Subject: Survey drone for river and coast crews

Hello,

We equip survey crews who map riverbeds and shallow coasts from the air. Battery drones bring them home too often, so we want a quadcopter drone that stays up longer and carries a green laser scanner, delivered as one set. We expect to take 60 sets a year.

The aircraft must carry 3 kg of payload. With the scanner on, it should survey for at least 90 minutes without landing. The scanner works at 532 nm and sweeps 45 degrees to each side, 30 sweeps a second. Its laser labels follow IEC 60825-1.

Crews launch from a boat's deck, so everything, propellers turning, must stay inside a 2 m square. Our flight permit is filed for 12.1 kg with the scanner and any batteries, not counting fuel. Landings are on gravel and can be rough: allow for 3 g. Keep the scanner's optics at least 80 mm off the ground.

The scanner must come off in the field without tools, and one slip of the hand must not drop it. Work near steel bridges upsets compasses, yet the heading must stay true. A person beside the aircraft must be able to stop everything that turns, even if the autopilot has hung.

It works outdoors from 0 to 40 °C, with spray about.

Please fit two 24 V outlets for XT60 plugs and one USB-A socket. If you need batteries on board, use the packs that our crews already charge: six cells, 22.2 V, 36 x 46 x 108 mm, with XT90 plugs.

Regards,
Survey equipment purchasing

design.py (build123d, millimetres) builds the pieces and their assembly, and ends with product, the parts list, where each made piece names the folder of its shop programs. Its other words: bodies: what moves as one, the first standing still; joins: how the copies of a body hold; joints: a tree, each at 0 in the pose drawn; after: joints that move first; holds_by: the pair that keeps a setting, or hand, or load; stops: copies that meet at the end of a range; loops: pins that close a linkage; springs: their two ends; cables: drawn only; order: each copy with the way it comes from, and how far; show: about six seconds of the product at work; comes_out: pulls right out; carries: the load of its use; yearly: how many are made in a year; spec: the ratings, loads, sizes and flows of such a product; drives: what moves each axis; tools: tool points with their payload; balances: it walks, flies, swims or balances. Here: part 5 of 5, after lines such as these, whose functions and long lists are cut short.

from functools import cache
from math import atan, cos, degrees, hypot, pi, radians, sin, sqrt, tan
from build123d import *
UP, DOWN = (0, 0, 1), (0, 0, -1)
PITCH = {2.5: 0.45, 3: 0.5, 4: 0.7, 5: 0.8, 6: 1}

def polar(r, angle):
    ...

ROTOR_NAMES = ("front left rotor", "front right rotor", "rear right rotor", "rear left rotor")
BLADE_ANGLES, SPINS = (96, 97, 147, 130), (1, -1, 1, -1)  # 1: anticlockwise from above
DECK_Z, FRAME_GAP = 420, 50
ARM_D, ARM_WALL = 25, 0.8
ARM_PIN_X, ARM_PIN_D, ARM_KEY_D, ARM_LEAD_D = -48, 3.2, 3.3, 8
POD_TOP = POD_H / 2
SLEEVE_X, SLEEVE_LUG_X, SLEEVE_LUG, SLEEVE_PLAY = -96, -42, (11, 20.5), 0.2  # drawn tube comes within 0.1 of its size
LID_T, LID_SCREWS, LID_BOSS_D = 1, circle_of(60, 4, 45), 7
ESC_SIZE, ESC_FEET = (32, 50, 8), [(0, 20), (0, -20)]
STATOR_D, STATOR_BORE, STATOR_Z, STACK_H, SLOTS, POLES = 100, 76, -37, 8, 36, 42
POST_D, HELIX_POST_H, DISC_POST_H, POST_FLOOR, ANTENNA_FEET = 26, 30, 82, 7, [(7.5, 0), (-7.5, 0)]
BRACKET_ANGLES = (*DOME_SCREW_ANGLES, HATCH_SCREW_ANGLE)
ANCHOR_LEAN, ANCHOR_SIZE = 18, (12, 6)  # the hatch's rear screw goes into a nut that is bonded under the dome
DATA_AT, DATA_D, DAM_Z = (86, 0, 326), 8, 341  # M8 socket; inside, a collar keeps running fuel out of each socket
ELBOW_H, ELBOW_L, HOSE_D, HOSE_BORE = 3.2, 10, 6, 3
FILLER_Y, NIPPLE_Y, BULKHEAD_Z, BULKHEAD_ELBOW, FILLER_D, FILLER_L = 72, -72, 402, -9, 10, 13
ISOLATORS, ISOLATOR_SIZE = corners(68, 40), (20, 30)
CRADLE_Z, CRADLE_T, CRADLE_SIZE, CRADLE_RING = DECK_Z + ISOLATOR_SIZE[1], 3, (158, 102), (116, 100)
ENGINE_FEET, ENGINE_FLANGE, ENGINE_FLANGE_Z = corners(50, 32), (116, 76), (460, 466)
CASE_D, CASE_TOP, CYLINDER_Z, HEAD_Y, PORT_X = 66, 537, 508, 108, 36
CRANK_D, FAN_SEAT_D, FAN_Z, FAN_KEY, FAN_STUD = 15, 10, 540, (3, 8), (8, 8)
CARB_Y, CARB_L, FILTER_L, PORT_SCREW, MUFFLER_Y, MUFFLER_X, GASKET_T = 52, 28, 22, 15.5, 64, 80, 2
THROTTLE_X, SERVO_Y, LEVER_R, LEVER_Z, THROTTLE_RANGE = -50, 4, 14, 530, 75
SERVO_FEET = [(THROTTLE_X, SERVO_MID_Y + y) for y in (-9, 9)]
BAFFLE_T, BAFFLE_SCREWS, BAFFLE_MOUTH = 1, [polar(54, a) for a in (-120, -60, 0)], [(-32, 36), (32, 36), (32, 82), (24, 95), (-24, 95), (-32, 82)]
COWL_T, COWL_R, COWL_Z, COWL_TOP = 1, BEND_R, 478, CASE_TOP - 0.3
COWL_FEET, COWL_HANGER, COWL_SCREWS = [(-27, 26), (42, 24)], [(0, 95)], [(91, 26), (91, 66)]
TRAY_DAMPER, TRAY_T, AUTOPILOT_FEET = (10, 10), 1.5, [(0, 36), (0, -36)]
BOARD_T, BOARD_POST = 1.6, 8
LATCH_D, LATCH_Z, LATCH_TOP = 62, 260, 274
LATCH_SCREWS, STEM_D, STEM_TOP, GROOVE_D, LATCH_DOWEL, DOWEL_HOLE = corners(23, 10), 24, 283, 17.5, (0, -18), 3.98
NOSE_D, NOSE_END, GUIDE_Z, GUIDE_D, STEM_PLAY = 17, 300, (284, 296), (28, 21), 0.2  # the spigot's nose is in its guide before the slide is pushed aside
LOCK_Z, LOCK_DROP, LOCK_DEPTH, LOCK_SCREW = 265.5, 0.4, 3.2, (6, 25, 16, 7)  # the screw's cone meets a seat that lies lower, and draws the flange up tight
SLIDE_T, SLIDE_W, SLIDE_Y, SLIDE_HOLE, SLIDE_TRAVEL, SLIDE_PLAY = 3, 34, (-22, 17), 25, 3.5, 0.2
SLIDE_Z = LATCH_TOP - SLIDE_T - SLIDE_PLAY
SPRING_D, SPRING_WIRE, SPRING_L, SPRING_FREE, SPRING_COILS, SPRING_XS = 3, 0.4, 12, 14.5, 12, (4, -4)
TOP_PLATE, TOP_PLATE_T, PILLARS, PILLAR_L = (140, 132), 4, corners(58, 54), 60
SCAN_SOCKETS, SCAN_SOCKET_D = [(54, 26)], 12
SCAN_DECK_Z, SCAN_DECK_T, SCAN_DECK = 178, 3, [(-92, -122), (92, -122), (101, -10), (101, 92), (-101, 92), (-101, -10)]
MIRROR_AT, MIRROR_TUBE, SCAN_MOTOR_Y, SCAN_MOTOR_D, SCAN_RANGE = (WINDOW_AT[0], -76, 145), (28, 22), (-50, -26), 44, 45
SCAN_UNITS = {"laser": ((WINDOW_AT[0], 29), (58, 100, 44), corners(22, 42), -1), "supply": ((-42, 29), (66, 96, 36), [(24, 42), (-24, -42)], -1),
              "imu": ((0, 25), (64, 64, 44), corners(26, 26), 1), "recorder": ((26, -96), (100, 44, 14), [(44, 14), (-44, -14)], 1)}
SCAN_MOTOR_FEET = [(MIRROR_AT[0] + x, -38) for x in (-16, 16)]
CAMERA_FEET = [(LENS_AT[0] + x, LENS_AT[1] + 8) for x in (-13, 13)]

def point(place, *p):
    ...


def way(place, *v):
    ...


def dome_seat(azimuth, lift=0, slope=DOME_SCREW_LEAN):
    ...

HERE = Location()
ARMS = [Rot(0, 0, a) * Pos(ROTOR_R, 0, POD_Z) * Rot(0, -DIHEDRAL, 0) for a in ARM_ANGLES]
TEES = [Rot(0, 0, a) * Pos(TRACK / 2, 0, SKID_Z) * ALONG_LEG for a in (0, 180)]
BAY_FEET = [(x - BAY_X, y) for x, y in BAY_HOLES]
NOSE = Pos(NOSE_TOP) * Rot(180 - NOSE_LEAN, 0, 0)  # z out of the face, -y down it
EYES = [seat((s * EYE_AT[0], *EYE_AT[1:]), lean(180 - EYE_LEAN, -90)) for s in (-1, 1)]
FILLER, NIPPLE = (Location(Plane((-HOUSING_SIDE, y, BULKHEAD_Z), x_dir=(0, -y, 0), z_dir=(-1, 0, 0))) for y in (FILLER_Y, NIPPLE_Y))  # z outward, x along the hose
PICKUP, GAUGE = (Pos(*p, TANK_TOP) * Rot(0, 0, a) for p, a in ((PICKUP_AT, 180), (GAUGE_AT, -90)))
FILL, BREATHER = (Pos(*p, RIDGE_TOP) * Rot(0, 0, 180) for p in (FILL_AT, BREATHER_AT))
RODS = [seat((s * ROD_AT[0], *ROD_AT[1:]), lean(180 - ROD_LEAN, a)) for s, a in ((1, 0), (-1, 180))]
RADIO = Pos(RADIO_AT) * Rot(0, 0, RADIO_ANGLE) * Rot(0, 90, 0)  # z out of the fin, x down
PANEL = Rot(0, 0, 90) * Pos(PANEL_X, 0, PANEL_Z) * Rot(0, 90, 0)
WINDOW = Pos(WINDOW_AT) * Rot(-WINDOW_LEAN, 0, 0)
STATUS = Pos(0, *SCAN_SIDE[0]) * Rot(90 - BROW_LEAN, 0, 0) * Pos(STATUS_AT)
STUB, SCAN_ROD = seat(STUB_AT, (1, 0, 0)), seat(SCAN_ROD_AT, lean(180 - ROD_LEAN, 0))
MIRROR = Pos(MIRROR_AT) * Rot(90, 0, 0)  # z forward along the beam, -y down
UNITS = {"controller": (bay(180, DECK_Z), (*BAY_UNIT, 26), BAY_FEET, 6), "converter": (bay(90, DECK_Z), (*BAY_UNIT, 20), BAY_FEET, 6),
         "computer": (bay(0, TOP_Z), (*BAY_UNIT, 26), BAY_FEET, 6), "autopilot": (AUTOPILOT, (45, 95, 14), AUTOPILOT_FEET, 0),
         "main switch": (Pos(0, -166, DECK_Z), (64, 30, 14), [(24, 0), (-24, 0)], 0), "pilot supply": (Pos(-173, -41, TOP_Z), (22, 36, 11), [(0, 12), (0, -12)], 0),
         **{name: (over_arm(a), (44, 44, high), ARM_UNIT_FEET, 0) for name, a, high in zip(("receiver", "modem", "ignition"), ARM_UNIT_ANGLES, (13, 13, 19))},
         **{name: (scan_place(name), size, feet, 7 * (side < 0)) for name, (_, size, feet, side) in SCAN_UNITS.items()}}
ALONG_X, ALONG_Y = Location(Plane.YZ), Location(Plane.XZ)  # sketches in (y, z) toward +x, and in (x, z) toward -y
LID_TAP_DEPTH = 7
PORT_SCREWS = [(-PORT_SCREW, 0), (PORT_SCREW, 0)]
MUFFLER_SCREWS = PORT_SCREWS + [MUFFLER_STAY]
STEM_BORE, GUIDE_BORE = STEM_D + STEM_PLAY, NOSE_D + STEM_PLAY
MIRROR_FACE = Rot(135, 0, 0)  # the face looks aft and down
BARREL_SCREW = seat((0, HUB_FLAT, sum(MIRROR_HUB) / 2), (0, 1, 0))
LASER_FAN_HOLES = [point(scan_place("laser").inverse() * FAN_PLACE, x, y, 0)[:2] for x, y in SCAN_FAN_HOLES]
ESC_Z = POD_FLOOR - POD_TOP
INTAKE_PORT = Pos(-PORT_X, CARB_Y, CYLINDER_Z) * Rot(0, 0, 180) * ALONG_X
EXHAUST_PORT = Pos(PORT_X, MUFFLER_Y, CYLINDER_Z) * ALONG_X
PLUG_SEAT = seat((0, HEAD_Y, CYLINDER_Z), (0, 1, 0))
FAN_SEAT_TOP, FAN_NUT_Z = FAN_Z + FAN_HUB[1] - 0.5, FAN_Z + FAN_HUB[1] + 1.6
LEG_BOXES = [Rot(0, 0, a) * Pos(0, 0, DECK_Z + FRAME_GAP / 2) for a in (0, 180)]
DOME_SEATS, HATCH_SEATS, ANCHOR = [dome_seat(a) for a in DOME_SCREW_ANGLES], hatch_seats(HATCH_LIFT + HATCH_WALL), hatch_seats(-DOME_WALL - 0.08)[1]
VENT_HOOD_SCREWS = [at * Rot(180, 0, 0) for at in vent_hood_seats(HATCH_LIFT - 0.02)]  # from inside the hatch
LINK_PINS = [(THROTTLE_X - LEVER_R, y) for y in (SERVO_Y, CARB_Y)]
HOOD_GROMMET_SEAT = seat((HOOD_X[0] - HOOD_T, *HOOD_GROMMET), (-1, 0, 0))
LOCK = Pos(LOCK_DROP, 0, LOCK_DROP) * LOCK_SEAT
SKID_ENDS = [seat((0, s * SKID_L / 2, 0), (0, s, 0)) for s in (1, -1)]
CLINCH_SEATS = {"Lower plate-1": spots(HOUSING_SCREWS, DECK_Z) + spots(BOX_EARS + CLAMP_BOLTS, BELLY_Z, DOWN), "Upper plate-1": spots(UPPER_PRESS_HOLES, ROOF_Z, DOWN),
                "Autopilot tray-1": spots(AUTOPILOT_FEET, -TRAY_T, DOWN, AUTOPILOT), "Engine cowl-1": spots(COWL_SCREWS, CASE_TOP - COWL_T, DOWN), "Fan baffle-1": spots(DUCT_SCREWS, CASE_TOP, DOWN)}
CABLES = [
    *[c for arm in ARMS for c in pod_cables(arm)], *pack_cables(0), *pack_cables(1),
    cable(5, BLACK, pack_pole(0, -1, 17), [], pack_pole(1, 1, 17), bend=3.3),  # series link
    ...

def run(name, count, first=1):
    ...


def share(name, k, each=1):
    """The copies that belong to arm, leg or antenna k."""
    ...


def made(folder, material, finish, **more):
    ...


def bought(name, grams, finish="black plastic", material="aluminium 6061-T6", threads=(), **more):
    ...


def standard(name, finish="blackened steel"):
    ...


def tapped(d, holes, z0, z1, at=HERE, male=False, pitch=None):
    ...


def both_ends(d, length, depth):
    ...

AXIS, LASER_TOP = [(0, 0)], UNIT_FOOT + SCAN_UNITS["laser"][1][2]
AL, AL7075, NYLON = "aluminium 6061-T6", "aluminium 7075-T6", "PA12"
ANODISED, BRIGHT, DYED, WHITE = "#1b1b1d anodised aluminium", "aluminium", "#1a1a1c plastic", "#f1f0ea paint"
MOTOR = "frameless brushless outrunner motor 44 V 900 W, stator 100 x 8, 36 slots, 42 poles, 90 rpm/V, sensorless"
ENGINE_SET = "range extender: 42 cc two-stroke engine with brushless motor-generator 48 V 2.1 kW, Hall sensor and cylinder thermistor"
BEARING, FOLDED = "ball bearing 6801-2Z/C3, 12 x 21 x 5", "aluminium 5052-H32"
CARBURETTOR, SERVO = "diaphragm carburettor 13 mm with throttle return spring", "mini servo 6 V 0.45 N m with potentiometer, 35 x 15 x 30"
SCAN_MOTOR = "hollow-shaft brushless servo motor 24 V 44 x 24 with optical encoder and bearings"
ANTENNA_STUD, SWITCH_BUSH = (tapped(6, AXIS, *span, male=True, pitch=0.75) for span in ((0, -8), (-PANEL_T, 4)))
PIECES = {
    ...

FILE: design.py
    "Scanner upper shell": made("scanner_upper_shell", NYLON, WHITE), "Scanner lower shell": made("scanner_lower_shell", NYLON, WHITE),
    "Window bezel": made("window_bezel", AL, ANODISED), "Status window": made("status_window", "acrylic", "#38363a plastic"), "Mirror barrel": made("mirror_barrel", AL, ANODISED),
    "Rating plate": made("rating_plate", FOLDED, "#3b382c anodised aluminium"), "Warning plate": made("warning_plate", FOLDED, "#6a6030 anodised aluminium"),

    "Motor stator": bought(MOTOR, 150, "copper", "copper"),
    "Motor rotor": bought(MOTOR, 75, "blackened steel", "mild steel S235"),
    # each shielded bearing is one bought part, listed as its two rings
    "Bearing outer ring": bought(BEARING, 3.8, "steel", "bearing steel 100Cr6"), "Bearing inner ring": bought(BEARING, 2.2, "steel", "bearing steel 100Cr6"),
    "Wave washer": bought("wave spring washer for a 21 mm bearing, 20 N", 0.23, "blackened steel", "spring steel", flexible=True),
    # the propellers are moulded from carbon laminate, which the shop has not, and are bought as stock items
    "Propeller CCW": bought("carbon propeller 800 x 270, anticlockwise", 100, "#141416 plastic", "carbon fibre"),
    "Propeller CW": bought("carbon propeller 800 x 270, clockwise", 100, "#141416 plastic", "carbon fibre"),
    "Speed controller": bought("brushless motor driver (ESC) 12S 60 A, with plugs for supply, phases and lamp", 45),
    "Arm grommet": bought("rubber cable bush for 25 mm tube", 1, "black rubber", "rubber NBR"),
    "Lead grommet": bought("rubber grommet for an 8 mm hole", 0.2, "black rubber", "rubber EPDM"), "Hood grommet": bought("FKM grommet for a 20 mm hole", 1, "black rubber", "rubber FKM"),
    "Red position lamp": bought("LED lamp 5 V 0.5 W, red, 8 mm", 2, "#e0281e plastic", "PC"), "Green position lamp": bought("LED lamp 5 V 0.5 W, green, 8 mm", 2, "#20b050 plastic", "PC"),
    "Helix antenna": bought("helical GNSS antenna 41 x 66", 35, "#4a4a4c plastic", "PC", tapped(3, ANTENNA_FEET, 0, 7)),
    "Disc antenna": bought("GNSS receiver with compass 5 V, 60 mm", 35, material="PC", threads=tapped(3, ANTENNA_FEET, 0, 7)),
    "Rod antenna": bought("rod antenna 2.4 GHz and LTE, 135 mm", 12, material="TPE", threads=ANTENNA_STUD),
    "Scanner antenna": bought("rod antenna 2.4 GHz, 82 mm", 9, material="TPE", threads=ANTENNA_STUD),
    "Stub antenna": bought("stub antenna 20 mm", 4, material="TPE", threads=ANTENNA_STUD),
    "Skid cap": bought("rubber end cap for 18 mm tube", 10, "black rubber", "rubber EPDM"),
    "Frame standoff": bought("aluminium hexagon standoff M3 x 50", 3, ANODISED, threads=both_ends(3, FRAME_GAP, 12)),
    "Scanner pillar": bought("aluminium hexagon standoff M4 x 60", 6, BRIGHT, threads=both_ends(4, PILLAR_L, 12)),
    "Board post": bought("aluminium hexagon standoff M3 x 8", 0.5, BRIGHT, threads=tapped(3, AXIS, 0, BOARD_POST)),
    "Damper sleeve": bought("aluminium spacer 6 x 4.2 x 30", 1.2, BRIGHT),
    "Arming and stop button": bought("panel push button 5 V, 6 mm bush", 3, "#c0281e plastic", "PA6", SWITCH_BUSH),
    "Ignition switch": bought("panel toggle switch 28 V 5 A, 6 mm bush", 5, "chrome", "PA6", SWITCH_BUSH), "Panel nut": standard("ISO4035 M6x0.75", "steel"),
    "USB outlet": bought("USB-A panel socket 5 V 2 A", 4, material="PA6"),
    "Generator controller": bought("generator controller 48 V 50 A with rectifier, starter, throttle and ignition outputs, overspeed cut-out and stop input", 190, BRIGHT, threads=tapped(3, BAY_FEET, 0, 7)),
    "Main switch": bought("solid-state main switch 60 V 120 A with precharge, button and remote stop inputs", 55, BRIGHT, threads=tapped(3, UNITS["main switch"][2], 0, 7)),
    "Autopilot supply": bought("DC converter 15-60 V to 5 V 3 A", 22),
    "Converter": bought("DC converter 36-60 V to 24 V 8 A and 5 V 5 A, each output short-circuit proof", 120, BRIGHT, threads=tapped(3, BAY_FEET, 0, 7)),
    "Computer": bought("embedded graphics computer 24 V 15 W", 150),
    "Satellite receiver": bought("dual-antenna GNSS receiver 5 V 1 W, with a second port and time pulse", 25),
    "LTE modem": bought("LTE modem 5 V 3 W", 30),
    "Ignition unit": bought("CDI ignition unit 6 V 4 W", 65, BRIGHT),
    "Radio": bought("radio link 2.4 GHz, 24 V 4 W, with a stop output and two hand-held stop remotes with guards", 55, "#33363f paint"),  # the remotes stay with the crew, and out of the mass
    "Autopilot": bought("autopilot 5 V 3 W with two supply inputs, inertial sensors and barometer, 95 x 45", 75, "#e06a18 plastic", "ABS"),
    "Pilot camera": bought("camera 5 V 1 W, 28 mm case", 18), "Front lamp": bought("LED lamp 24 V 5 W, 28 mm case", 18, "#b8b8a8 plastic"),
    "Power outlet": bought("XT60E-F panel socket", 6, "#d9a23a plastic", "PA6"), "Outlet plug": bought("XT60 plug with boot", 6, material="PA6"),
    "Data socket": bought("M8 panel socket, 4 pins", 5, "steel", "brass C360", tapped(DATA_D, AXIS, 0, 9, male=True, pitch=1)), "Data plug": bought("M8 snap-in plug, 4 pins", 5, material="TPU"),
    "Drain eyelet": bought("nickel-plated eyelet for a 5 mm hole", 0.2, "steel", "brass C260"),
    "Battery": bought("lithium polymer battery 6S 22.2 V 1.8 Ah 75C with balance lead", 290, "#2c3e70 plastic", "PVC"),
    "Cell monitor": bought("self-adhesive battery protection module (BMS) 6S with balancer, thermistor and cut-off signal", 8, material="PVC"),
    "Battery pad": bought("self-adhesive foam pad 15 x 15 x 12", 0.3, "black foam", "foam"), "Side pad": bought("self-adhesive foam pad 15 x 23 x 7, bevelled", 0.3, "black foam", "foam"),
    "Battery socket": bought("XT90 male connector", 8, "#e0b020 plastic", "PA6"), "Battery plug": bought("XT90 female connector, anti-spark", 8, "#e0b020 plastic", "PA6"),
    "Source connector": bought("XT60 board connector with its plug, 60 A", 7, "#e0b020 plastic", "PA6"), "Load connector": bought("XT30 board connector with its plug, 30 A", 2, "#e0b020 plastic", "PA6"),
    "Sense connector": bought("JST PH board connector, 4 pins, with its plug", 1, "white plastic", "PA6"),
    "Motor fuse": bought("surface-mount fuse 30 A 75 V DC", 0.6, "white plastic", "FR4"), "Converter fuse": bought("surface-mount fuse 8 A 75 V DC", 0.6, "white plastic", "FR4"),
    "Autopilot fuse": bought("surface-mount fuse 2 A 75 V DC", 0.6, "white plastic", "FR4"), "Generator fuse": bought("surface-mount fuse 50 A 75 V DC", 0.6, "white plastic", "FR4"),
    # 0.5 N/mm each: the tray rings at 23 Hz, under rotors (37 Hz), blades (73 Hz) and engine (150 Hz)
    "Tray damper": bought("silicone gel mount 10 x 10, M3, 0.5 N/mm", 1.5, "#70a0c8 rubber", "silicone", both_ends(3, TRAY_DAMPER[1], 4)),
    "Engine isolator": bought("rubber mount 20 x 30, M6", 19, "black rubber", "rubber NBR", both_ends(6, ISOLATOR_SIZE[1], 7.5)),
    # eight of 5 N/mm: scanner and latch ring at 18 Hz, half the rotors' speed; if a cushion fails, its washer catches on the floor
    "Payload cushion": bought("microcellular polyurethane cushion 20 x 15 with neck, 5 N/mm", 1.6, "black foam", "foam"), "Damper washer": bought("penny washer 4.3 x 20 x 1.2", 2.8, "steel", "stainless steel 304"),
    "Lock screw": bought("knurled thumb screw M6 x 25 with cone point and nylon patch", 14, "blackened steel", "stainless steel 303", tapped(LOCK_SCREW[0], AXIS, LOCK_SCREW[1], LOCK_SCREW[0] / 2, male=True)),
    "Engine": bought(ENGINE_SET, 1030, BRIGHT, "aluminium A380", tapped(5, ENGINE_FEET, CRADLE_Z + CRADLE_T, ENGINE_FLANGE_Z[1]) + tapped(3, SERVO_FEET, *ENGINE_FLANGE_Z[::-1])
                     + tapped(3, BAFFLE_SCREWS, CASE_TOP, CASE_TOP - 8) + tapped(5, PORT_SCREWS, -GASKET_T, -11, INTAKE_PORT) + tapped(5, MUFFLER_SCREWS, -GASKET_T, -11, EXHAUST_PORT)
                     + tapped(10, AXIS, 0, -10, PLUG_SEAT, pitch=1) + tapped(3, COWL_FEET, COWL_Z, COWL_Z - 7) + tapped(3, COWL_HANGER, COWL_Z + COWL_T, COWL_Z + COWL_T + 7)),
    "Generator stator": bought(ENGINE_SET, 345, "copper", "copper"),
    "Generator rotor": bought(ENGINE_SET, 445, "steel", "steel C45", tapped(FAN_STUD[0], AXIS, FAN_SEAT_TOP, FAN_SEAT_TOP + FAN_STUD[1], male=True, pitch=1)),
    "Fan key": bought("parallel key DIN 6885 A 3 x 3 x 8", 0.5, "steel", "steel C45"), "Wedge lock washer": bought("wedge-locking washer pair M5, stainless", 0.5, "steel", "stainless steel 316"),
    "Spark plug": bought("spark plug CM6 with shielded cap", 25, "steel", "steel C45", tapped(10, AXIS, 0, -8.5, male=True, pitch=1)),
    "Carburettor": bought(CARBURETTOR, 75, BRIGHT, "aluminium A380"), "Throttle lever": bought(CARBURETTOR, 6, "brass", "brass C360"),
    "Air filter": bought("foam air filter in its case", 20, material="PA6-GF30"), "Muffler": bought("muffler for a 42 cc two-stroke, with tail pipe", 135, BRIGHT),
    "Throttle servo": bought(SERVO, 24, material="PA6-GF30"), "Servo horn": bought(SERVO, 3, BRIGHT),
    "Fuelling valve": bought("self-sealing fuelling valve M10 x 1 with elbow", 5, BRIGHT, threads=tapped(FILLER_D, AXIS, 0, FILLER_L, male=True, pitch=1)),
    "Fuel cap": bought("knurled screw cap M10 x 1 with seal", 3, "#c0281e anodised aluminium", threads=tapped(FILLER_D, AXIS, 6, FILLER_L, pitch=1)),
    "Vent nipple": bought("bulkhead vent M6 x 0.75 with elbow and flame gauze", 3, BRIGHT, threads=tapped(HOSE_D, AXIS, 0, 6, male=True, pitch=0.75)),
    "Tank inlet": bought("tank elbow for 3 mm hose, in a rubber bush", 3, "black rubber", "rubber NBR"),
    "Tank breather": bought("tank breather with roll-over valve, in a rubber bush", 4, "black rubber", "rubber NBR"),
    "Fuel pickup": bought("fuel pickup with felt filter, in a rubber bush", 10, "black rubber", "rubber NBR"),
    "Fuel level sensor": bought("capacitive fuel level sensor 5 V, in a rubber bush", 10, "black rubber", "rubber NBR"),
    "Dome washer": bought("captive rubber washer 3 x 7 x 0.8", 0.1, "black rubber", "rubber EPDM"),
    "Anchor nut": bought("bonding nut M3 with a 12 mm base", 2, "steel", "stainless steel 304", tapped(3, AXIS, 0, -ANCHOR_SIZE[1])),
    "Outlet seal": bought("self-adhesive silicone sponge strip 8 x 9, 230 C", 9, "#a04830 foam", "silicone foam"),
    "Plate tape": bought("double-sided foam tape 0.5 mm", 1, "black foam", "foam"), "Window tape": bought("double-sided foam tape 0.5 mm, die-cut frame", 0.3, "black foam", "foam"),
    "Exhaust gasket": bought("exhaust flange shim, soft aluminium, 2 mm", 3, BRIGHT, "aluminium 1050-H14"),
    "Intake insulator": bought("carburettor insulator, 2 mm", 2, "#7a4a20 plastic", "phenolic laminate"),
    "Tank pad": bought("self-adhesive foam pad 24 x 16 x 12", 1, "black foam", "foam"),
    "Laser head": bought("pulsed laser 532 nm 24 V 25 W with coaxial receiver", 640, BRIGHT, threads=tapped(3, SCAN_UNITS["laser"][2], 0, 7) + tapped(3, LASER_FAN_HOLES, LASER_TOP, LASER_TOP - 7)),
    "Scanner fan": bought("fan 24 V 2 W, 40 x 40 x 10", 15, material="PBT-GF30"),
    "Laser supply": bought("laser driver and echo digitiser 24 V 15 W", 270, threads=tapped(3, SCAN_UNITS["supply"][2], 0, 7)),
    "Inertial unit": bought("inertial navigation unit 24 V 5 W", 330, "#c87820 paint", threads=tapped(3, SCAN_UNITS["imu"][2], 0, 7)),
    "Recorder": bought("recording computer with scan motor driver 24 V 8 W", 120, threads=tapped(3, SCAN_UNITS["recorder"][2], 0, 7)),
    "Survey camera": bought("camera 5 V 2 W with lens", 100, threads=tapped(3, CAMERA_FEET, SCAN_DECK_Z, SCAN_DECK_Z - 7)),
    "Scan motor stator": bought(SCAN_MOTOR, 120, threads=tapped(3, SCAN_MOTOR_FEET, SCAN_DECK_Z, SCAN_DECK_Z - 7)), "Scan motor rotor": bought(SCAN_MOTOR, 30, "steel", "steel C45"),
    "Scan mirror": bought("elliptical front-surface mirror 25 x 35", 4, "chrome", "glass"),
    # it passes the laser's green alone, and so looks black
    "Scan window": bought("optical glass 88 x 68 x 2, band-pass 532 nm, anti-reflection coated", 30, "#060807 glass", "glass"),
    "Scanner socket": bought("M12 panel socket, 8 pins, with its plug", 12, threads=tapped(SCAN_SOCKET_D, AXIS, 0, -10, male=True, pitch=1)),
    "Vent filter": bought("self-adhesive air filter mesh 42 x 44", 1, "#2e2e28 plastic", "PET"),

    # every screw in a metal thread takes medium thread lock, save those with a nylon-insert nut, a rubber washer or a wedge lock washer; those that touch ABS or polycarbonate have a nylon patch instead
    # the clinch nuts are the hardened stainless kind, for 7075
    "Spigot dowel": standard("ISO2338 4x16", "steel"), "Link clip": standard("DIN6799 2.3"),
    "Clinch nut": standard("CLINCH M3", "stainless steel"), "Dome insert": standard("INSERT M3x5", "brass"),
    "Damper nut": standard("ISO10511 M4"), "Saddle nut": standard("ISO10511 M3"), "T nut": standard("ISO10511 M3"), "Cross bolt nut": standard("ISO10511 M3"), "Antenna nut": standard("ISO4035 M6x0.75", "brass"),
    "Fuelling valve nut": standard("ISO4035 M10x1"), "Vent nipple nut": standard("ISO4035 M6x0.75"), "Data socket nut": standard("ISO4035 M8x1", "steel"),
    "Fan washer": standard("ISO7089 M8", "steel"), "Fan nut with thread lock": standard("ISO4035 M8x1", "steel"), "Propeller screw with thread lock": standard("ISO4762 M3x20", "steel"),
    **{name: standard(size) for size, names in {
        "ISO4762 M3x8": ["Box screw", "Housing screw"], "ISO4762 M3x10": ["Engine fitting screw"], "ISO4762 M3x55": ["Clamp bolt"], "ISO4762 M3x60": ["Leg bolt"],
        "ISO4762 M3x12": ["Pod pinch screw", "Hub screw with thread lock", "Antenna screw", "Leg pinch screw", "Bracket screw", "Latch screw"], "ISO4762 M3x14": ["Saddle screw", "T screw"],
        "ISO4762 M4x12": ["Spigot screw"], "ISO4762 M5x12": ["Engine screw with thread lock"], "ISO4762 M5x55": ["Muffler screw"], "ISO4762 M5x40": ["Carburettor screw"],
        "ISO7380 M2.5x6": ["Lid screw", "Controller screw"], "ISO7380 M3x5": ["Tray screw", "Hood screw", "Board screw with thread lock", "Baffle screw with thread lock"],
        "ISO7380 M3x6": ["Clamp screw", "Unit screw with thread lock", "Cowl screw with thread lock"], "ISO4026 M3x4": ["Barrel screw with thread lock"],
        "ISO7380 M3x10": ["Pod locating screw"], "ISO7380 M3x20": ["Arm locating screw"], "ISO7380 M3x16": ["Scanner fan screw"], "ISO7380 M3x30": ["T cross bolt"],
        "ISO7380 M3x8": ["Standoff screw", "Dome screw", "Hatch screw", "Neck screw", "Deck screw", "Top unit screw with thread lock", "Autopilot screw with nylon patch"], "ISO7380 M4x40": ["Damper bolt"],
        "ISO7380 M4x10": ["Motor screw with thread lock", "Retainer screw with thread lock", "Pillar screw"], "ISO7380 M4x16": ["Top plate screw"],
        "ISO7380 M6x8": ["Isolator screw with thread lock"], "ISO7380 M6x10": ["Cradle screw with thread lock"],
        "TAPPING 2.2x6.5": ["Servo screw", "Bezel screw"], "TAPPING 2.2x9.5": ["Outlet screw"], "TAPPING 2.9x9.5": ["Shell screw", "Radio screw", "Waist screw", "Guard screw", "Vent hood screw"]}.items() for name in names},
}
for name, threads in {
    "Motor pod": tapped(2.5, LID_SCREWS, POD_TOP, POD_TOP - LID_TAP_DEPTH) + tapped(3, [(ARM_PIN_X, 0)], SLEEVE_LUG[1], ARM_D / 2) + tapped(2.5, ESC_FEET, ESC_Z, -POD_TOP),
    "Scanner top plate": tapped(SCAN_SOCKET_D, SCAN_SOCKETS, TOP_PLATE_T, 0, pitch=1), "Latch body": tapped(LOCK_SCREW[0], [(0, LOCK_Z)], LATCH_D / 2, STEM_BORE / 2, ALONG_X),
}.items():
    PIECES[name]["threads"] = threads

TUBES = run("Antenna arm tube", 3) + ["Plain arm tube-1"]
PROPELLERS = ["Propeller CCW-1", "Propeller CW-1", "Propeller CCW-2", "Propeller CW-2"]
LAMPS = run("Red position lamp", 2) + run("Green position lamp", 2)
SADDLES, ANTENNAS = run("Helix saddle", 2) + ["Disc saddle-1"], run("Helix antenna", 2) + ["Disc antenna-1"]
BOARD_PARTS = run("Load connector", 6) + ["Source connector-1", "Sense connector-1"] + run("Motor fuse", 4) + ["Converter fuse-1", "Autopilot fuse-1", "Generator fuse-1"]
SEGMENTS = dict(zip((0, 180, 270, 90), run("Waist segment", 3) + ["Switch segment-1"]))


def rotor_body(k):
    singles = ["Bearing spacer", "Motor rotor", "Motor bell", "Motor shaft", "Shaft retainer", "Retainer screw with thread lock", "Propeller hub", "Propeller washer"]
    return [f"{n}-{k + 1}" for n in singles] + [PROPELLERS[k]] + share("Bearing inner ring", k, 2) + share("Hub screw with thread lock", k, 4) + share("Propeller screw with thread lock", k, 4)


SCANNER = ([f"{n}-1" for n in ("Scanner spigot", "Spigot dowel", "Scanner top plate", "Scanner socket", "Scanner deck", "Scanner upper shell", "Scanner lower shell", "Scan window", "Status window", "Window tape",
                               "Window bezel", "Rating plate", "Warning plate", "Vent filter", "Scanner antenna", "Stub antenna", "Laser head", "Scanner fan", "Laser supply", "Inertial unit", "Recorder", "Survey camera", "Scan motor stator")]
           + [c for n in ("Spigot screw", "Top plate screw", "Scanner pillar", "Pillar screw", "Shell screw", "Scanner fan screw", "Bezel screw") for c in run(n, 4)] + run("Deck screw", 16) + run("Antenna nut", 2, 3))

CLINCH_SHEETS = [sheet for sheet, seats in CLINCH_SEATS.items() for _ in seats]
CLINCH_NUTS = {sheet: run("Clinch nut", len(seats), CLINCH_SHEETS.index(sheet) + 1) for sheet, seats in CLINCH_SEATS.items()}
TANK_FITTINGS = ["Fuel pickup-1", "Fuel level sensor-1", "Tank inlet-1", "Tank breather-1"]

JOINS = [
    *[[c, sheet, "press"] for sheet, nuts in CLINCH_NUTS.items() for c in nuts], ["Hood grommet-1", "Outlet hood-1", "press"], ["Outlet seal-1", "Engine cowl-1", "glue"],
    # the dome's inserts are set hot; the plugs of batteries and outlet hold by their sprung contacts; the tank is pressed onto its bed by the foam pads
    *[[f"Dome insert-{n}", f"Dome bracket-{n}", "press"] for n in range(1, 6)], ["Anchor nut-1", "Dome-1", "glue"], ["USB outlet-1", "Switch segment-1", "glue"],
    *[[c, "Distribution board-1", "solder"] for c in BOARD_PARTS],
    *[j for k, t in enumerate(TUBES) for j in (
        *[[t, f"{h} clamp-{k + n}", "clamp"] for h in ("Tall", "Short") for n in (1, 5)], [t, f"Motor pod-{k + 1}", "clamp"],
        [f"Arm grommet-{k + 1}", t, "press"], [LAMPS[k], f"Motor pod-{k + 1}", "glue"], [f"Motor stator-{k + 1}", f"Motor base-{k + 1}", "glue"], [f"Motor rotor-{k + 1}", f"Motor bell-{k + 1}", "glue"],
        [f"Motor shaft-{k + 1}", f"Motor bell-{k + 1}", "press"], [f"Bearing outer ring-{2 * k + 1}", f"Motor base-{k + 1}", "press"],
        *[[c, f"Motor shaft-{k + 1}", "press"] for c in share("Bearing inner ring", k, 2)])],
    *[[TUBES[k], c, "clamp"] for k in range(3) for c in (SADDLES[k], f"Saddle cap-{k + 1}")], *[[f"Lead grommet-{k + 1}", TUBES[k], "press"] for k in range(3)],
    *[j for n in (1, 2) for j in ([f"Leg-{n}", f"Leg socket-{n}", "clamp"], [f"Leg-{n}", f"T fitting-{n}", "clamp"], [f"Skid-{n}", f"T fitting-{n}", "clamp"],
                                  *[[c, f"Skid-{n}", "press"] for c in share("Skid cap", n - 1, 2)], [f"Battery-{n}", "Battery box-1", "snap"],
                                  *[[f"{c}-{n}", "Battery box-1", "glue"] for c in ("Battery socket", "Battery pad", "Side pad", "Cell monitor")], [f"Battery plug-{n}", f"Battery socket-{n}", "press"])],
    ["Link clip-1", "Servo horn-1", "snap"], ["Link clip-2", "Throttle lever-1", "snap"], ["Outlet plug-1", "Power outlet-1", "press"], ["Data plug-1", "Data socket-1", "press"],
    *[[c, "Lower housing-1", "glue"] for c in ("Plate tape-1", "Pilot camera-1", "Front lamp-1")], *[[c, "Lower plate-1", "glue"] for c in run("Tank pad", 4)],
    ["Fuel tank-1", "Lower housing-1", "rests"], *[[c, "Fuel tank-1", "press"] for c in TANK_FITTINGS], *[[c, "Lower housing-1", "glue"] for c in run("Drain eyelet", 2)],
    ["Spigot dowel-1", "Scanner spigot-1", "press"], ["Status window-1", "Window tape-1", "glue"], ["Window tape-1", "Scanner upper shell-1", "glue"], ["Blue plate-1", "Plate tape-1", "glue"],
    ["Scan mirror-1", "Mirror barrel-1", "glue"],
    *[[c, "Scanner lower shell-1", "glue"] for c in ("Scan window-1", "Rating plate-1", "Warning plate-1", "Vent filter-1")],
]


def put(copies, toward=None, travel=30, at=HERE, **more):
    return {"put": [copies] if isinstance(copies, str) else copies, **({"from": way(at, *toward), "travel": travel} if toward else {}), **more}


def group(name, *steps):
    return {"group": name, "steps": list(steps)}


def arm_steps(k):
    """Rotor, motor, pod and arm, each built aside."""
    arm, n = ARMS[k], k + 1
    lower, upper = ([f"Bearing {ring} ring-{2 * k + i}" for ring in ("outer", "inner")] for i in (1, 2))
    mast = [group(f"antenna {n}", put(SADDLES[k]), put(ANTENNAS[k], UP), put(share("Antenna screw", k, 2), DOWN, 100), put(share("Saddle nut", k, 2), UP, 4, arm, path=[way(arm, 0, 0, 3), way(arm, 30, 0, 3)]))] if k < 3 else []
    fit = [put(f"Lead grommet-{n}", UP, 15, arm), put(f"@antenna {n}", UP, 40, arm), put(f"Saddle cap-{n}", DOWN, 30, arm), put(share("Saddle screw", k, 2), DOWN, 30, arm)] if k < 3 else []
    return [
        group(f"bell {n}", put(f"Motor bell-{n}"), put(f"Motor shaft-{n}", DOWN, 40, arm), put(f"Motor rotor-{n}", UP, 40, arm)),
        group(f"motor {n}", put(f"Motor base-{n}"), put(f"Wave washer-{n}", UP, 15, arm), put(upper, UP, 15, arm), put(f"Bearing spacer-{n}", DOWN, 25, arm), put(lower, DOWN, 15, arm), put(f"Motor stator-{n}", DOWN, 20, arm),
              put(f"@bell {n}", DOWN, 40, arm), put(f"Shaft retainer-{n}", UP, 10, arm), put(f"Retainer screw with thread lock-{n}", UP, 20, arm),
              put(f"Propeller hub-{n}", DOWN, 10, arm), put(share("Hub screw with thread lock", k, 4), DOWN, 40, arm)),
        *mast,
        group(f"arm {n}", put(f"Motor pod-{n}"), put(f"@motor {n}", DOWN, 20, arm), put(share("Motor screw with thread lock", k, 4), UP, 45, arm), put(LAMPS[k], (1, 0, 0), 15, arm),
              put(TUBES[k], (-1, 0, 0), 70, arm), put(f"Arm grommet-{n}", (-1, 0, 0), 15, arm), put(f"Pod locating screw-{n}", UP, 15, arm), put(share("Pod pinch screw", k, 2), (0, 1, 0), 30, arm),
              put(f"Speed controller-{n}", UP, 30, arm), put(share("Controller screw", k, 2), UP, 35, arm), put(f"Pod lid-{n}", UP, 15, arm), put(share("Lid screw", k, 4), UP, 15, arm), *fit),
    ]


def gear_steps(k):
    tee, n = TEES[k], k + 1
    return group(f"gear {n}", put(f"T fitting-{n}"), put(f"Skid-{n}", (0, 1, 0), 280, tee), put(f"Leg-{n}", UP, 70, tee), put(share("T nut", k, 4), (-1, 0, 0), 20, tee),
                 put(share("T screw", k, 4), (1, 0, 0), 25, tee), put(f"T cross bolt-{n}", (1, 0, 0), 40, tee), put(f"Cross bolt nut-{n}", (-1, 0, 0), 15, tee),
                 *[put(c, UP, 25, tee * end) for c, end in zip(share("Skid cap", k, 2), SKID_ENDS)])


def close_waist(angle):
    return [put("@switch panel" if angle == 90 else SEGMENTS[angle], (*polar(1, angle), 0), 60), put(share("Waist screw", angle // 90, 2), DOWN)]


ORDER = [
    *[step for k in range(4) for step in arm_steps(k)], gear_steps(0), gear_steps(1),
    *[group(f"bracket {n}", put(f"Dome bracket-{n}"), put(f"Dome insert-{n}", UP, 10, dome_seat(a))) for n, a in enumerate(BRACKET_ANGLES, 1)],
    group("switch panel", put("Switch segment-1"), put(["Arming and stop button-1", "Ignition switch-1"], DOWN, 25, PANEL), put(run("Panel nut", 2), UP, 20, PANEL), put("USB outlet-1", UP, 25, PANEL)),
    group("board", put("Distribution board-1"), put(BOARD_PARTS, UP), put(run("Board post", 4), DOWN), put(run("Board screw with thread lock", 4), UP)),
    group("autopilot", put("Autopilot tray-1"), put(CLINCH_NUTS["Autopilot tray-1"] + run("Tray damper", 4), DOWN), put(run("Tray screw", 4, 5), UP), put("Autopilot-1", UP),
          put(run("Autopilot screw with nylon patch", 2), UP, 45)),
    group("upper deck", put("Upper plate-1"), put(CLINCH_NUTS["Upper plate-1"], DOWN), put(run("Tall clamp", 4, 5) + run("Short clamp", 4, 5), DOWN), put(run("Clamp screw", 8, 9), UP),
          put(["Computer-1", "Satellite receiver-1", "LTE modem-1", "Ignition unit-1", "Autopilot supply-1"], UP), put("@autopilot", UP),
          put(run("Top unit screw with thread lock", 12), UP, 45), put(run("Tray screw", 4), DOWN)),
    *[group(f"leg box {k + 1}", put(f"Leg web-{k + 1}"), put(share("Leg cheek", k, 2), (1, 0, 0), 10, at)) for k, at in enumerate(LEG_BOXES)],
    group("cowl", put("Engine cowl-1"), put(CLINCH_NUTS["Engine cowl-1"], DOWN, 10)),
    group("baffle", put("Fan baffle-1"), put(CLINCH_NUTS["Fan baffle-1"], DOWN, 10)),
    group("hood", put("Outlet hood-1"), put("Hood grommet-1", UP, 15, HOOD_GROMMET_SEAT)),
    group("dome", put("Dome-1"), put("Anchor nut-1", DOWN, 10, ANCHOR)),
    group("hatch", put("Hatch-1"), put("Vent hood-1", UP, 20), *[put(f"Vent hood screw-{n}", UP, 20, at) for n, at in enumerate(VENT_HOOD_SCREWS, 1)]),
    group("cradle", put("Engine cradle-1"), put(run("Engine isolator", 4), DOWN), put(run("Cradle screw with thread lock", 4), UP)),
    group("engine", put(["Engine-1", "Generator stator-1", "Generator rotor-1"]), put("@cowl", (0, 1, 0), 110), put(run("Cowl screw with thread lock", 2), UP, 70), put("Cowl screw with thread lock-3", DOWN),
          put("@cradle", DOWN, 50), put(run("Engine screw with thread lock", 4), DOWN, 50),
          put("Spark plug-1", UP, 20, PLUG_SEAT), put("Servo bracket-1", (-1, 0, 0), 30), put(run("Engine fitting screw", 2), UP, 90),
          put(["Throttle servo-1", "Servo horn-1"], UP, 60), put(run("Servo screw", 2), UP, 40),
          put("Intake insulator-1", UP, 20, INTAKE_PORT), put(["Carburettor-1", "Throttle lever-1"], UP, 30, INTAKE_PORT), put("Air filter-1", UP, 20, INTAKE_PORT), put(run("Carburettor screw", 2), UP, 65, INTAKE_PORT),
          put("Throttle link-1", UP, 20), put(run("Link clip", 2), (-1, 0, 0), 10), put("Exhaust gasket-1", UP, 50), put("Muffler-1", UP, 60),
          put(run("Wedge lock washer", 3), UP, 20, EXHAUST_PORT), put(run("Muffler screw", 3), UP, 70, EXHAUST_PORT),
          put("@baffle", UP, 30), put(run("Baffle screw with thread lock", 5), UP, 20), put("Fan key-1", (1, 0, 0), 10), put("Cooling fan-1", UP, 25), put("Fan washer-1", UP, 15),
          put("Fan nut with thread lock-1", UP, 15), put("Cooling duct-1", UP, 30), put(run("Baffle screw with thread lock", 4, 6), UP, 40), put("Outlet seal-1", in_place="wound")),
    group("latch", put("Latch body-1"), put("Latch slide-1", UP, 10), put(run("Latch spring", 2), UP, 10), put("Latch neck-1", UP, 10), put(run("Latch screw", 4), UP, 50),
          put("Latch hanger-1", UP, 10), put(run("Neck screw", 4), UP, 15)),
    group("tank", put("Fuel tank-1"), put(TANK_FITTINGS, UP, 90)),
    group("belly", put("Lower housing-1"), put(run("Drain eyelet", 2) + run("Payload cushion", 4), DOWN, 15), put(run("Payload cushion", 4, 5), UP, 110), put(run("Damper sleeve", 4), UP, 120),
          put(run("Damper washer", 4), UP, 110), put(run("Damper bolt", 4), UP, 130), put("@latch", DOWN, 20), put(run("Damper nut", 4), DOWN, 60), put("Plate tape-1", UP, 10, NOSE), put("Blue plate-1", UP, 10, NOSE),
          put("Pilot camera-1", UP, 30, EYES[0]), put("Front lamp-1", UP, 30, EYES[1]), put(run("Power outlet", 2) + ["Data socket-1"], DOWN), put(run("Outlet screw", 4), DOWN), put("Data socket nut-1", UP, 100),
          put("Fuelling valve-1", DOWN, 25, FILLER), put("Fuelling valve nut-1", UP, 20, FILLER), put("Vent nipple-1", DOWN, 20, NIPPLE), put("Vent nipple nut-1", UP, 15, NIPPLE),
          put("Radio-1", UP, 40, RADIO), put(run("Radio screw", 2), UP, 40, RADIO),
          *[step for n, at in enumerate(RODS, 1) for step in (put(f"Rod antenna-{n}", UP, 15, at), put(f"Antenna nut-{n}", DOWN, 40, at))], put("@tank", UP, 100)),
    group("scanner head", put("Scanner top plate-1"), put("Scanner spigot-1", UP), put(run("Spigot screw", 4), DOWN), put("Spigot dowel-1", UP, 40), put("Scanner socket-1", UP)),
    group("scanner hood", put("Scanner upper shell-1"), put("Window tape-1", UP, 10, STATUS), put("Status window-1", UP, 10, STATUS), put("Stub antenna-1", UP, 15, STUB), put("Antenna nut-4", DOWN, 15, STUB)),
    group("scanner tub", put("Scanner lower shell-1"), put("Scan window-1", DOWN, 30, WINDOW), put("Window bezel-1", DOWN, 30, WINDOW), put(run("Bezel screw", 4), DOWN, 30, WINDOW),
          put(["Rating plate-1", "Warning plate-1", "Vent filter-1"], DOWN), put("Scanner antenna-1", UP, 15, SCAN_ROD), put("Antenna nut-3", DOWN, 30, SCAN_ROD)),
    group("scan motor", put(["Scan motor stator-1", "Scan motor rotor-1"]), put("Mirror barrel-1", UP, 20, MIRROR), put("Barrel screw with thread lock-1", UP, 15, MIRROR * BARREL_SCREW),
          put("Scan mirror-1", DOWN, 20, MIRROR * MIRROR_FACE)),
    group("scanner", put("Scanner deck-1"), put(run("Scanner pillar", 4) + ["Inertial unit-1", "Recorder-1"], UP), put(run("Pillar screw", 4) + run("Deck screw", 6), DOWN),
          put(["Laser head-1", "Laser supply-1", "Survey camera-1"], DOWN), put("@scan motor", DOWN, 60), put(run("Deck screw", 10, 7), UP, 70),
          put("Scanner fan-1", DOWN), put(run("Scanner fan screw", 4), DOWN), put("@scanner tub", DOWN, 90),
          put(run("Shell screw", 4), UP, 70), put("@scanner hood", UP, 90), put("@scanner head", UP), put(run("Top plate screw", 4), UP, 40)),

    put("Lower plate-1"), put(CLINCH_NUTS["Lower plate-1"][:8], UP), put(CLINCH_NUTS["Lower plate-1"][8:] + run("Tank pad", 4), DOWN),
    put(run("Tall clamp", 4) + run("Short clamp", 4) + ["Generator guard-1"], UP, 40), put(run("Clamp screw", 8) + run("Guard screw", 3), DOWN),
    put("@board", UP), put(["Generator controller-1", "Converter-1", "Main switch-1", "Battery box-1"], UP), put(run("Unit screw with thread lock", 10) + run("Board screw with thread lock", 4, 5), DOWN),
    put(run("Box screw", 2), UP, 120), put(run("Battery socket", 2) + run("Battery pad", 2) + run("Side pad", 2), UP, 130), put("@leg box 1", UP), put("@leg box 2", UP),
    put(run("Frame standoff", 10), UP, 70), put(run("Standoff screw", 10), DOWN), put("@upper deck", UP, 130), put(run("Standoff screw", 5, 11), UP),
    put(run("Leg socket", 2), DOWN), put(run("Leg bolt", 8), UP, 100),
    *[put(f"@arm {n}", (1, 0, 0), 120, arm) for n, arm in enumerate(ARMS, 1)], put(run("Arm locating screw", 4), UP), put(run("Clamp bolt", 16), UP, 100),
    put("Cell monitor-1", (1, 0, 0), 10), put("Cell monitor-2", (-1, 0, 0), 10),
    *[put(f"@bracket {n}", UP) for n in range(1, 6)], put(run("Bracket screw", 5), UP, 60), *close_waist(270),
    # the leads of engine and belly are plugged in, and the fuel hose pushed on the carburettor, while the waist is open at the sides and the rear
    put("@engine", UP, 140), put(run("Isolator screw with thread lock", 4), DOWN), put("@hood", (0, 1, 0), 110), put(run("Hood screw", 4), UP, 80),
    put("@belly", DOWN, 150), put(run("Housing screw", 8), DOWN, 60), *close_waist(0), *close_waist(180), *close_waist(90),
    *[step for k in range(2) for step in (put(f"@gear {k + 1}", DOWN, 80, TEES[k]), put(share("Leg pinch screw", k, 2), (0, 1, 0), 30, TEES[k]))],
    put("@dome", UP, 110), *[put(f"Dome {part}-{n}", UP, 15, at) for n, at in enumerate(DOME_SEATS, 1) for part in ("washer", "screw")],
    put("Fuel cap-1", UP, 15, FILLER), put(run("Battery", 2), UP, 170), put(run("Battery plug", 2), UP, 90),
    put("@hatch", UP, 110), *[put(c, UP, 15, at) for n, at in enumerate(HATCH_SEATS, 1) for c in (f"Dome washer-{n + 4}", f"Hatch screw-{n}")],
    *[step for k, arm in enumerate(ARMS) for step in (put(PROPELLERS[k], DOWN, 30, arm), put(f"Propeller washer-{k + 1}", DOWN, 20, arm), put(share("Propeller screw with thread lock", k, 4), DOWN, 35, arm))],
    put("@scanner", DOWN, 50, aside={"Latch slide-1": [0, SLIDE_TRAVEL, 0]}), put("Lock screw-1", UP, 30, LOCK), put(["Outlet plug-1", "Data plug-1"], DOWN, 15),
]

def spinning(turns, **more):
    return {**{name: 360 * turns * spin_way for name, spin_way in zip(ROTOR_NAMES, SPINS)}, "crankshaft": 1080 * turns, **{k.replace("_", " "): v for k, v in more.items()}}


HALF_THROTTLE, UNLOCKED, UNSCREWED = [-THROTTLE_RANGE / 2, THROTTLE_RANGE / 2], 3 * 360, 22 * 360
product = {
    "name": "Hybrid survey quadcopter drone with laser scanner payload",
    "yearly": 60,
    "balances": True,  # it flies
    "pieces": PIECES,
    # engine, autopilot and payload latch give a little on their rubber mounts, but count as frame; piston and connecting rod stay inside the bought engine
    "bodies": {
        "frame": ["Lower plate-1"], **{name: rotor_body(k) for k, name in enumerate(ROTOR_NAMES)},
        "crankshaft": ["Generator rotor-1", "Cooling fan-1", "Fan key-1", "Fan washer-1", "Fan nut with thread lock-1"],
        "servo horn": ["Servo horn-1", "Link clip-1"], "throttle link": ["Throttle link-1"], "throttle": ["Throttle lever-1", "Link clip-2"],
        "latch": ["Latch slide-1"], "lock screw": ["Lock screw-1"], "scanner": SCANNER, "mirror": ["Scan motor rotor-1", "Mirror barrel-1", "Barrel screw with thread lock-1", "Scan mirror-1"],
    },
    "joins": JOINS,
    "joints": [
        *[{"name": name, "type": "hinge", "on": "frame", "moves": name, "at": point(arm, 0, 0, STATOR_Z), "axis": way(arm, *UP)} for name, arm in zip(ROTOR_NAMES, ARMS)],
        {"name": "crankshaft", "type": "hinge", "on": "frame", "moves": "crankshaft", "at": [0, 0, CYLINDER_Z], "axis": UP},
        {"name": "throttle servo", "type": "hinge", "on": "frame", "moves": "servo horn", "at": [THROTTLE_X, SERVO_Y, LEVER_Z], "axis": UP, "range": HALF_THROTTLE},
        {"name": "throttle link", "type": "hinge", "on": "servo horn", "moves": "throttle link", "at": [*LINK_PINS[0], LEVER_Z], "axis": UP},
        {"name": "throttle", "type": "hinge", "on": "frame", "moves": "throttle", "at": [THROTTLE_X, CARB_Y, LEVER_Z], "axis": UP},
        {"name": "latch", "type": "slide", "on": "frame", "moves": "latch", "at": [0, 0, SLIDE_Z + SLIDE_T / 2], "axis": [0, 1, 0], "range": [0, SLIDE_TRAVEL]},
        {"name": "lock screw", "type": "screw", "on": "frame", "moves": "lock screw", "at": [(LATCH_D + STEM_D) / 4, 0, LOCK_Z], "axis": [1, 0, 0], "pitch": PITCH[LOCK_SCREW[0]], "range": [0, UNSCREWED], "comes_out": True},
        {"name": "payload release", "type": "slide", "on": "frame", "moves": "scanner", "at": [0, 0, LATCH_Z + 5], "axis": DOWN, "range": [0, NOSE_END - LATCH_Z], "comes_out": True,
         "after": {"lock screw": UNLOCKED, "latch": SLIDE_TRAVEL}, "holds_by": ["Latch slide-1", "Scanner spigot-1"]},
        {"name": "scan", "type": "hinge", "on": "scanner", "moves": "mirror", "at": [MIRROR_AT[0], sum(SCAN_MOTOR_Y) / 2, MIRROR_AT[2]], "axis": [0, 1, 0], "range": [-SCAN_RANGE, SCAN_RANGE]},
    ],
    "loops": [{"between": ["throttle link", "throttle"], "at": [*LINK_PINS[1], LEVER_Z], "axis": UP}],
    "stops": [{"joint": "latch", "at": at, "between": ["Latch slide-1", "Latch body-1"]} for at in (0, SLIDE_TRAVEL)],
    "springs": [{"copy": f"Latch spring-{n}", "from": ["frame", [x, SLIDE_Y[1] + SPRING_L, SLIDE_Z + SPRING_D / 2]], "to": ["latch", [x, SLIDE_Y[1], SLIDE_Z + SPRING_D / 2]]} for n, x in enumerate(SPRING_XS, 1)],
    "drives": [
        *[{"joint": name, "by": [f"Motor stator-{n}", f"Motor rotor-{n}"], "rated": 1.8, "peak": 2.7, "speed": 3200 * 6} for n, name in enumerate(ROTOR_NAMES, 1)],
        {"joint": "crankshaft", "by": ["Generator stator-1", "Generator rotor-1"], "rated": 2.5, "peak": 3.2, "speed": 9000 * 6},
        {"joint": "throttle servo", "by": ["Throttle servo-1", "Servo horn-1"], "rated": 0.3, "peak": 0.45, "speed": 400},
        {"joint": "scan", "by": ["Scan motor stator-1", "Scan motor rotor-1"], "rated": 0.08, "peak": 0.2, "speed": 4300},
    ],
    "tools": [{"on": "Latch body-1", "at": [0, 0, LATCH_Z], "payload_kg": 3}],
    "carries": [{"on": ["Scanner spigot-1"], "newtons": 90}],
    # 44.4 V, 24 V and 5 V rails, with each driver, sensor and the stop circuit: see the list above CABLES
    "cables": CABLES,
    "order": ORDER,
    "show": [
        {"move": spinning(1, throttle_servo=-30), "seconds": 1.5}, {"light": True, "move": spinning(3, throttle_servo=30, scan=SCAN_RANGE), "seconds": 1.2, "steady": True},
        {"move": spinning(6, throttle_servo=10, scan=-SCAN_RANGE), "seconds": 1.2, "steady": True}, {"move": spinning(9, throttle_servo=15, scan=SCAN_RANGE), "seconds": 1.2, "steady": True},
        {"move": spinning(12, throttle_servo=0, scan=0), "seconds": 1.2, "steady": True},
    ],
    "spec": {"grams": 12100, "volts": 44.4, "watts": 1500, "rpm": 2200, "use": "outdoor", "celsius": [0, 40],
             "flows": [*[{"of": "petrol", "bar": 0.1, "in": point(FILL, ELBOW_L - 1, 0, ELBOW_H), "out": point(at, ELBOW_L - 1, 0, ELBOW_H), "bore": 2.5} for at in (PICKUP, BREATHER)],
                       {"of": "air", "bar": 0.5, "in": point(INTAKE_PORT, 0, 0, CARB_L + 5), "out": point(INTAKE_PORT, 0, 0, -5), "open": {"throttle servo": THROTTLE_RANGE / 2},
                        "shut": {"throttle servo": -THROTTLE_RANGE / 2}, "bore": 3}]},
    # cooling: about 35 L/s come in by the hatch's crown vents and the nose grille, pass fan, duct, fins and muffler inside the cowl, and leave 60 K warmer through the sealed outlet hood
}
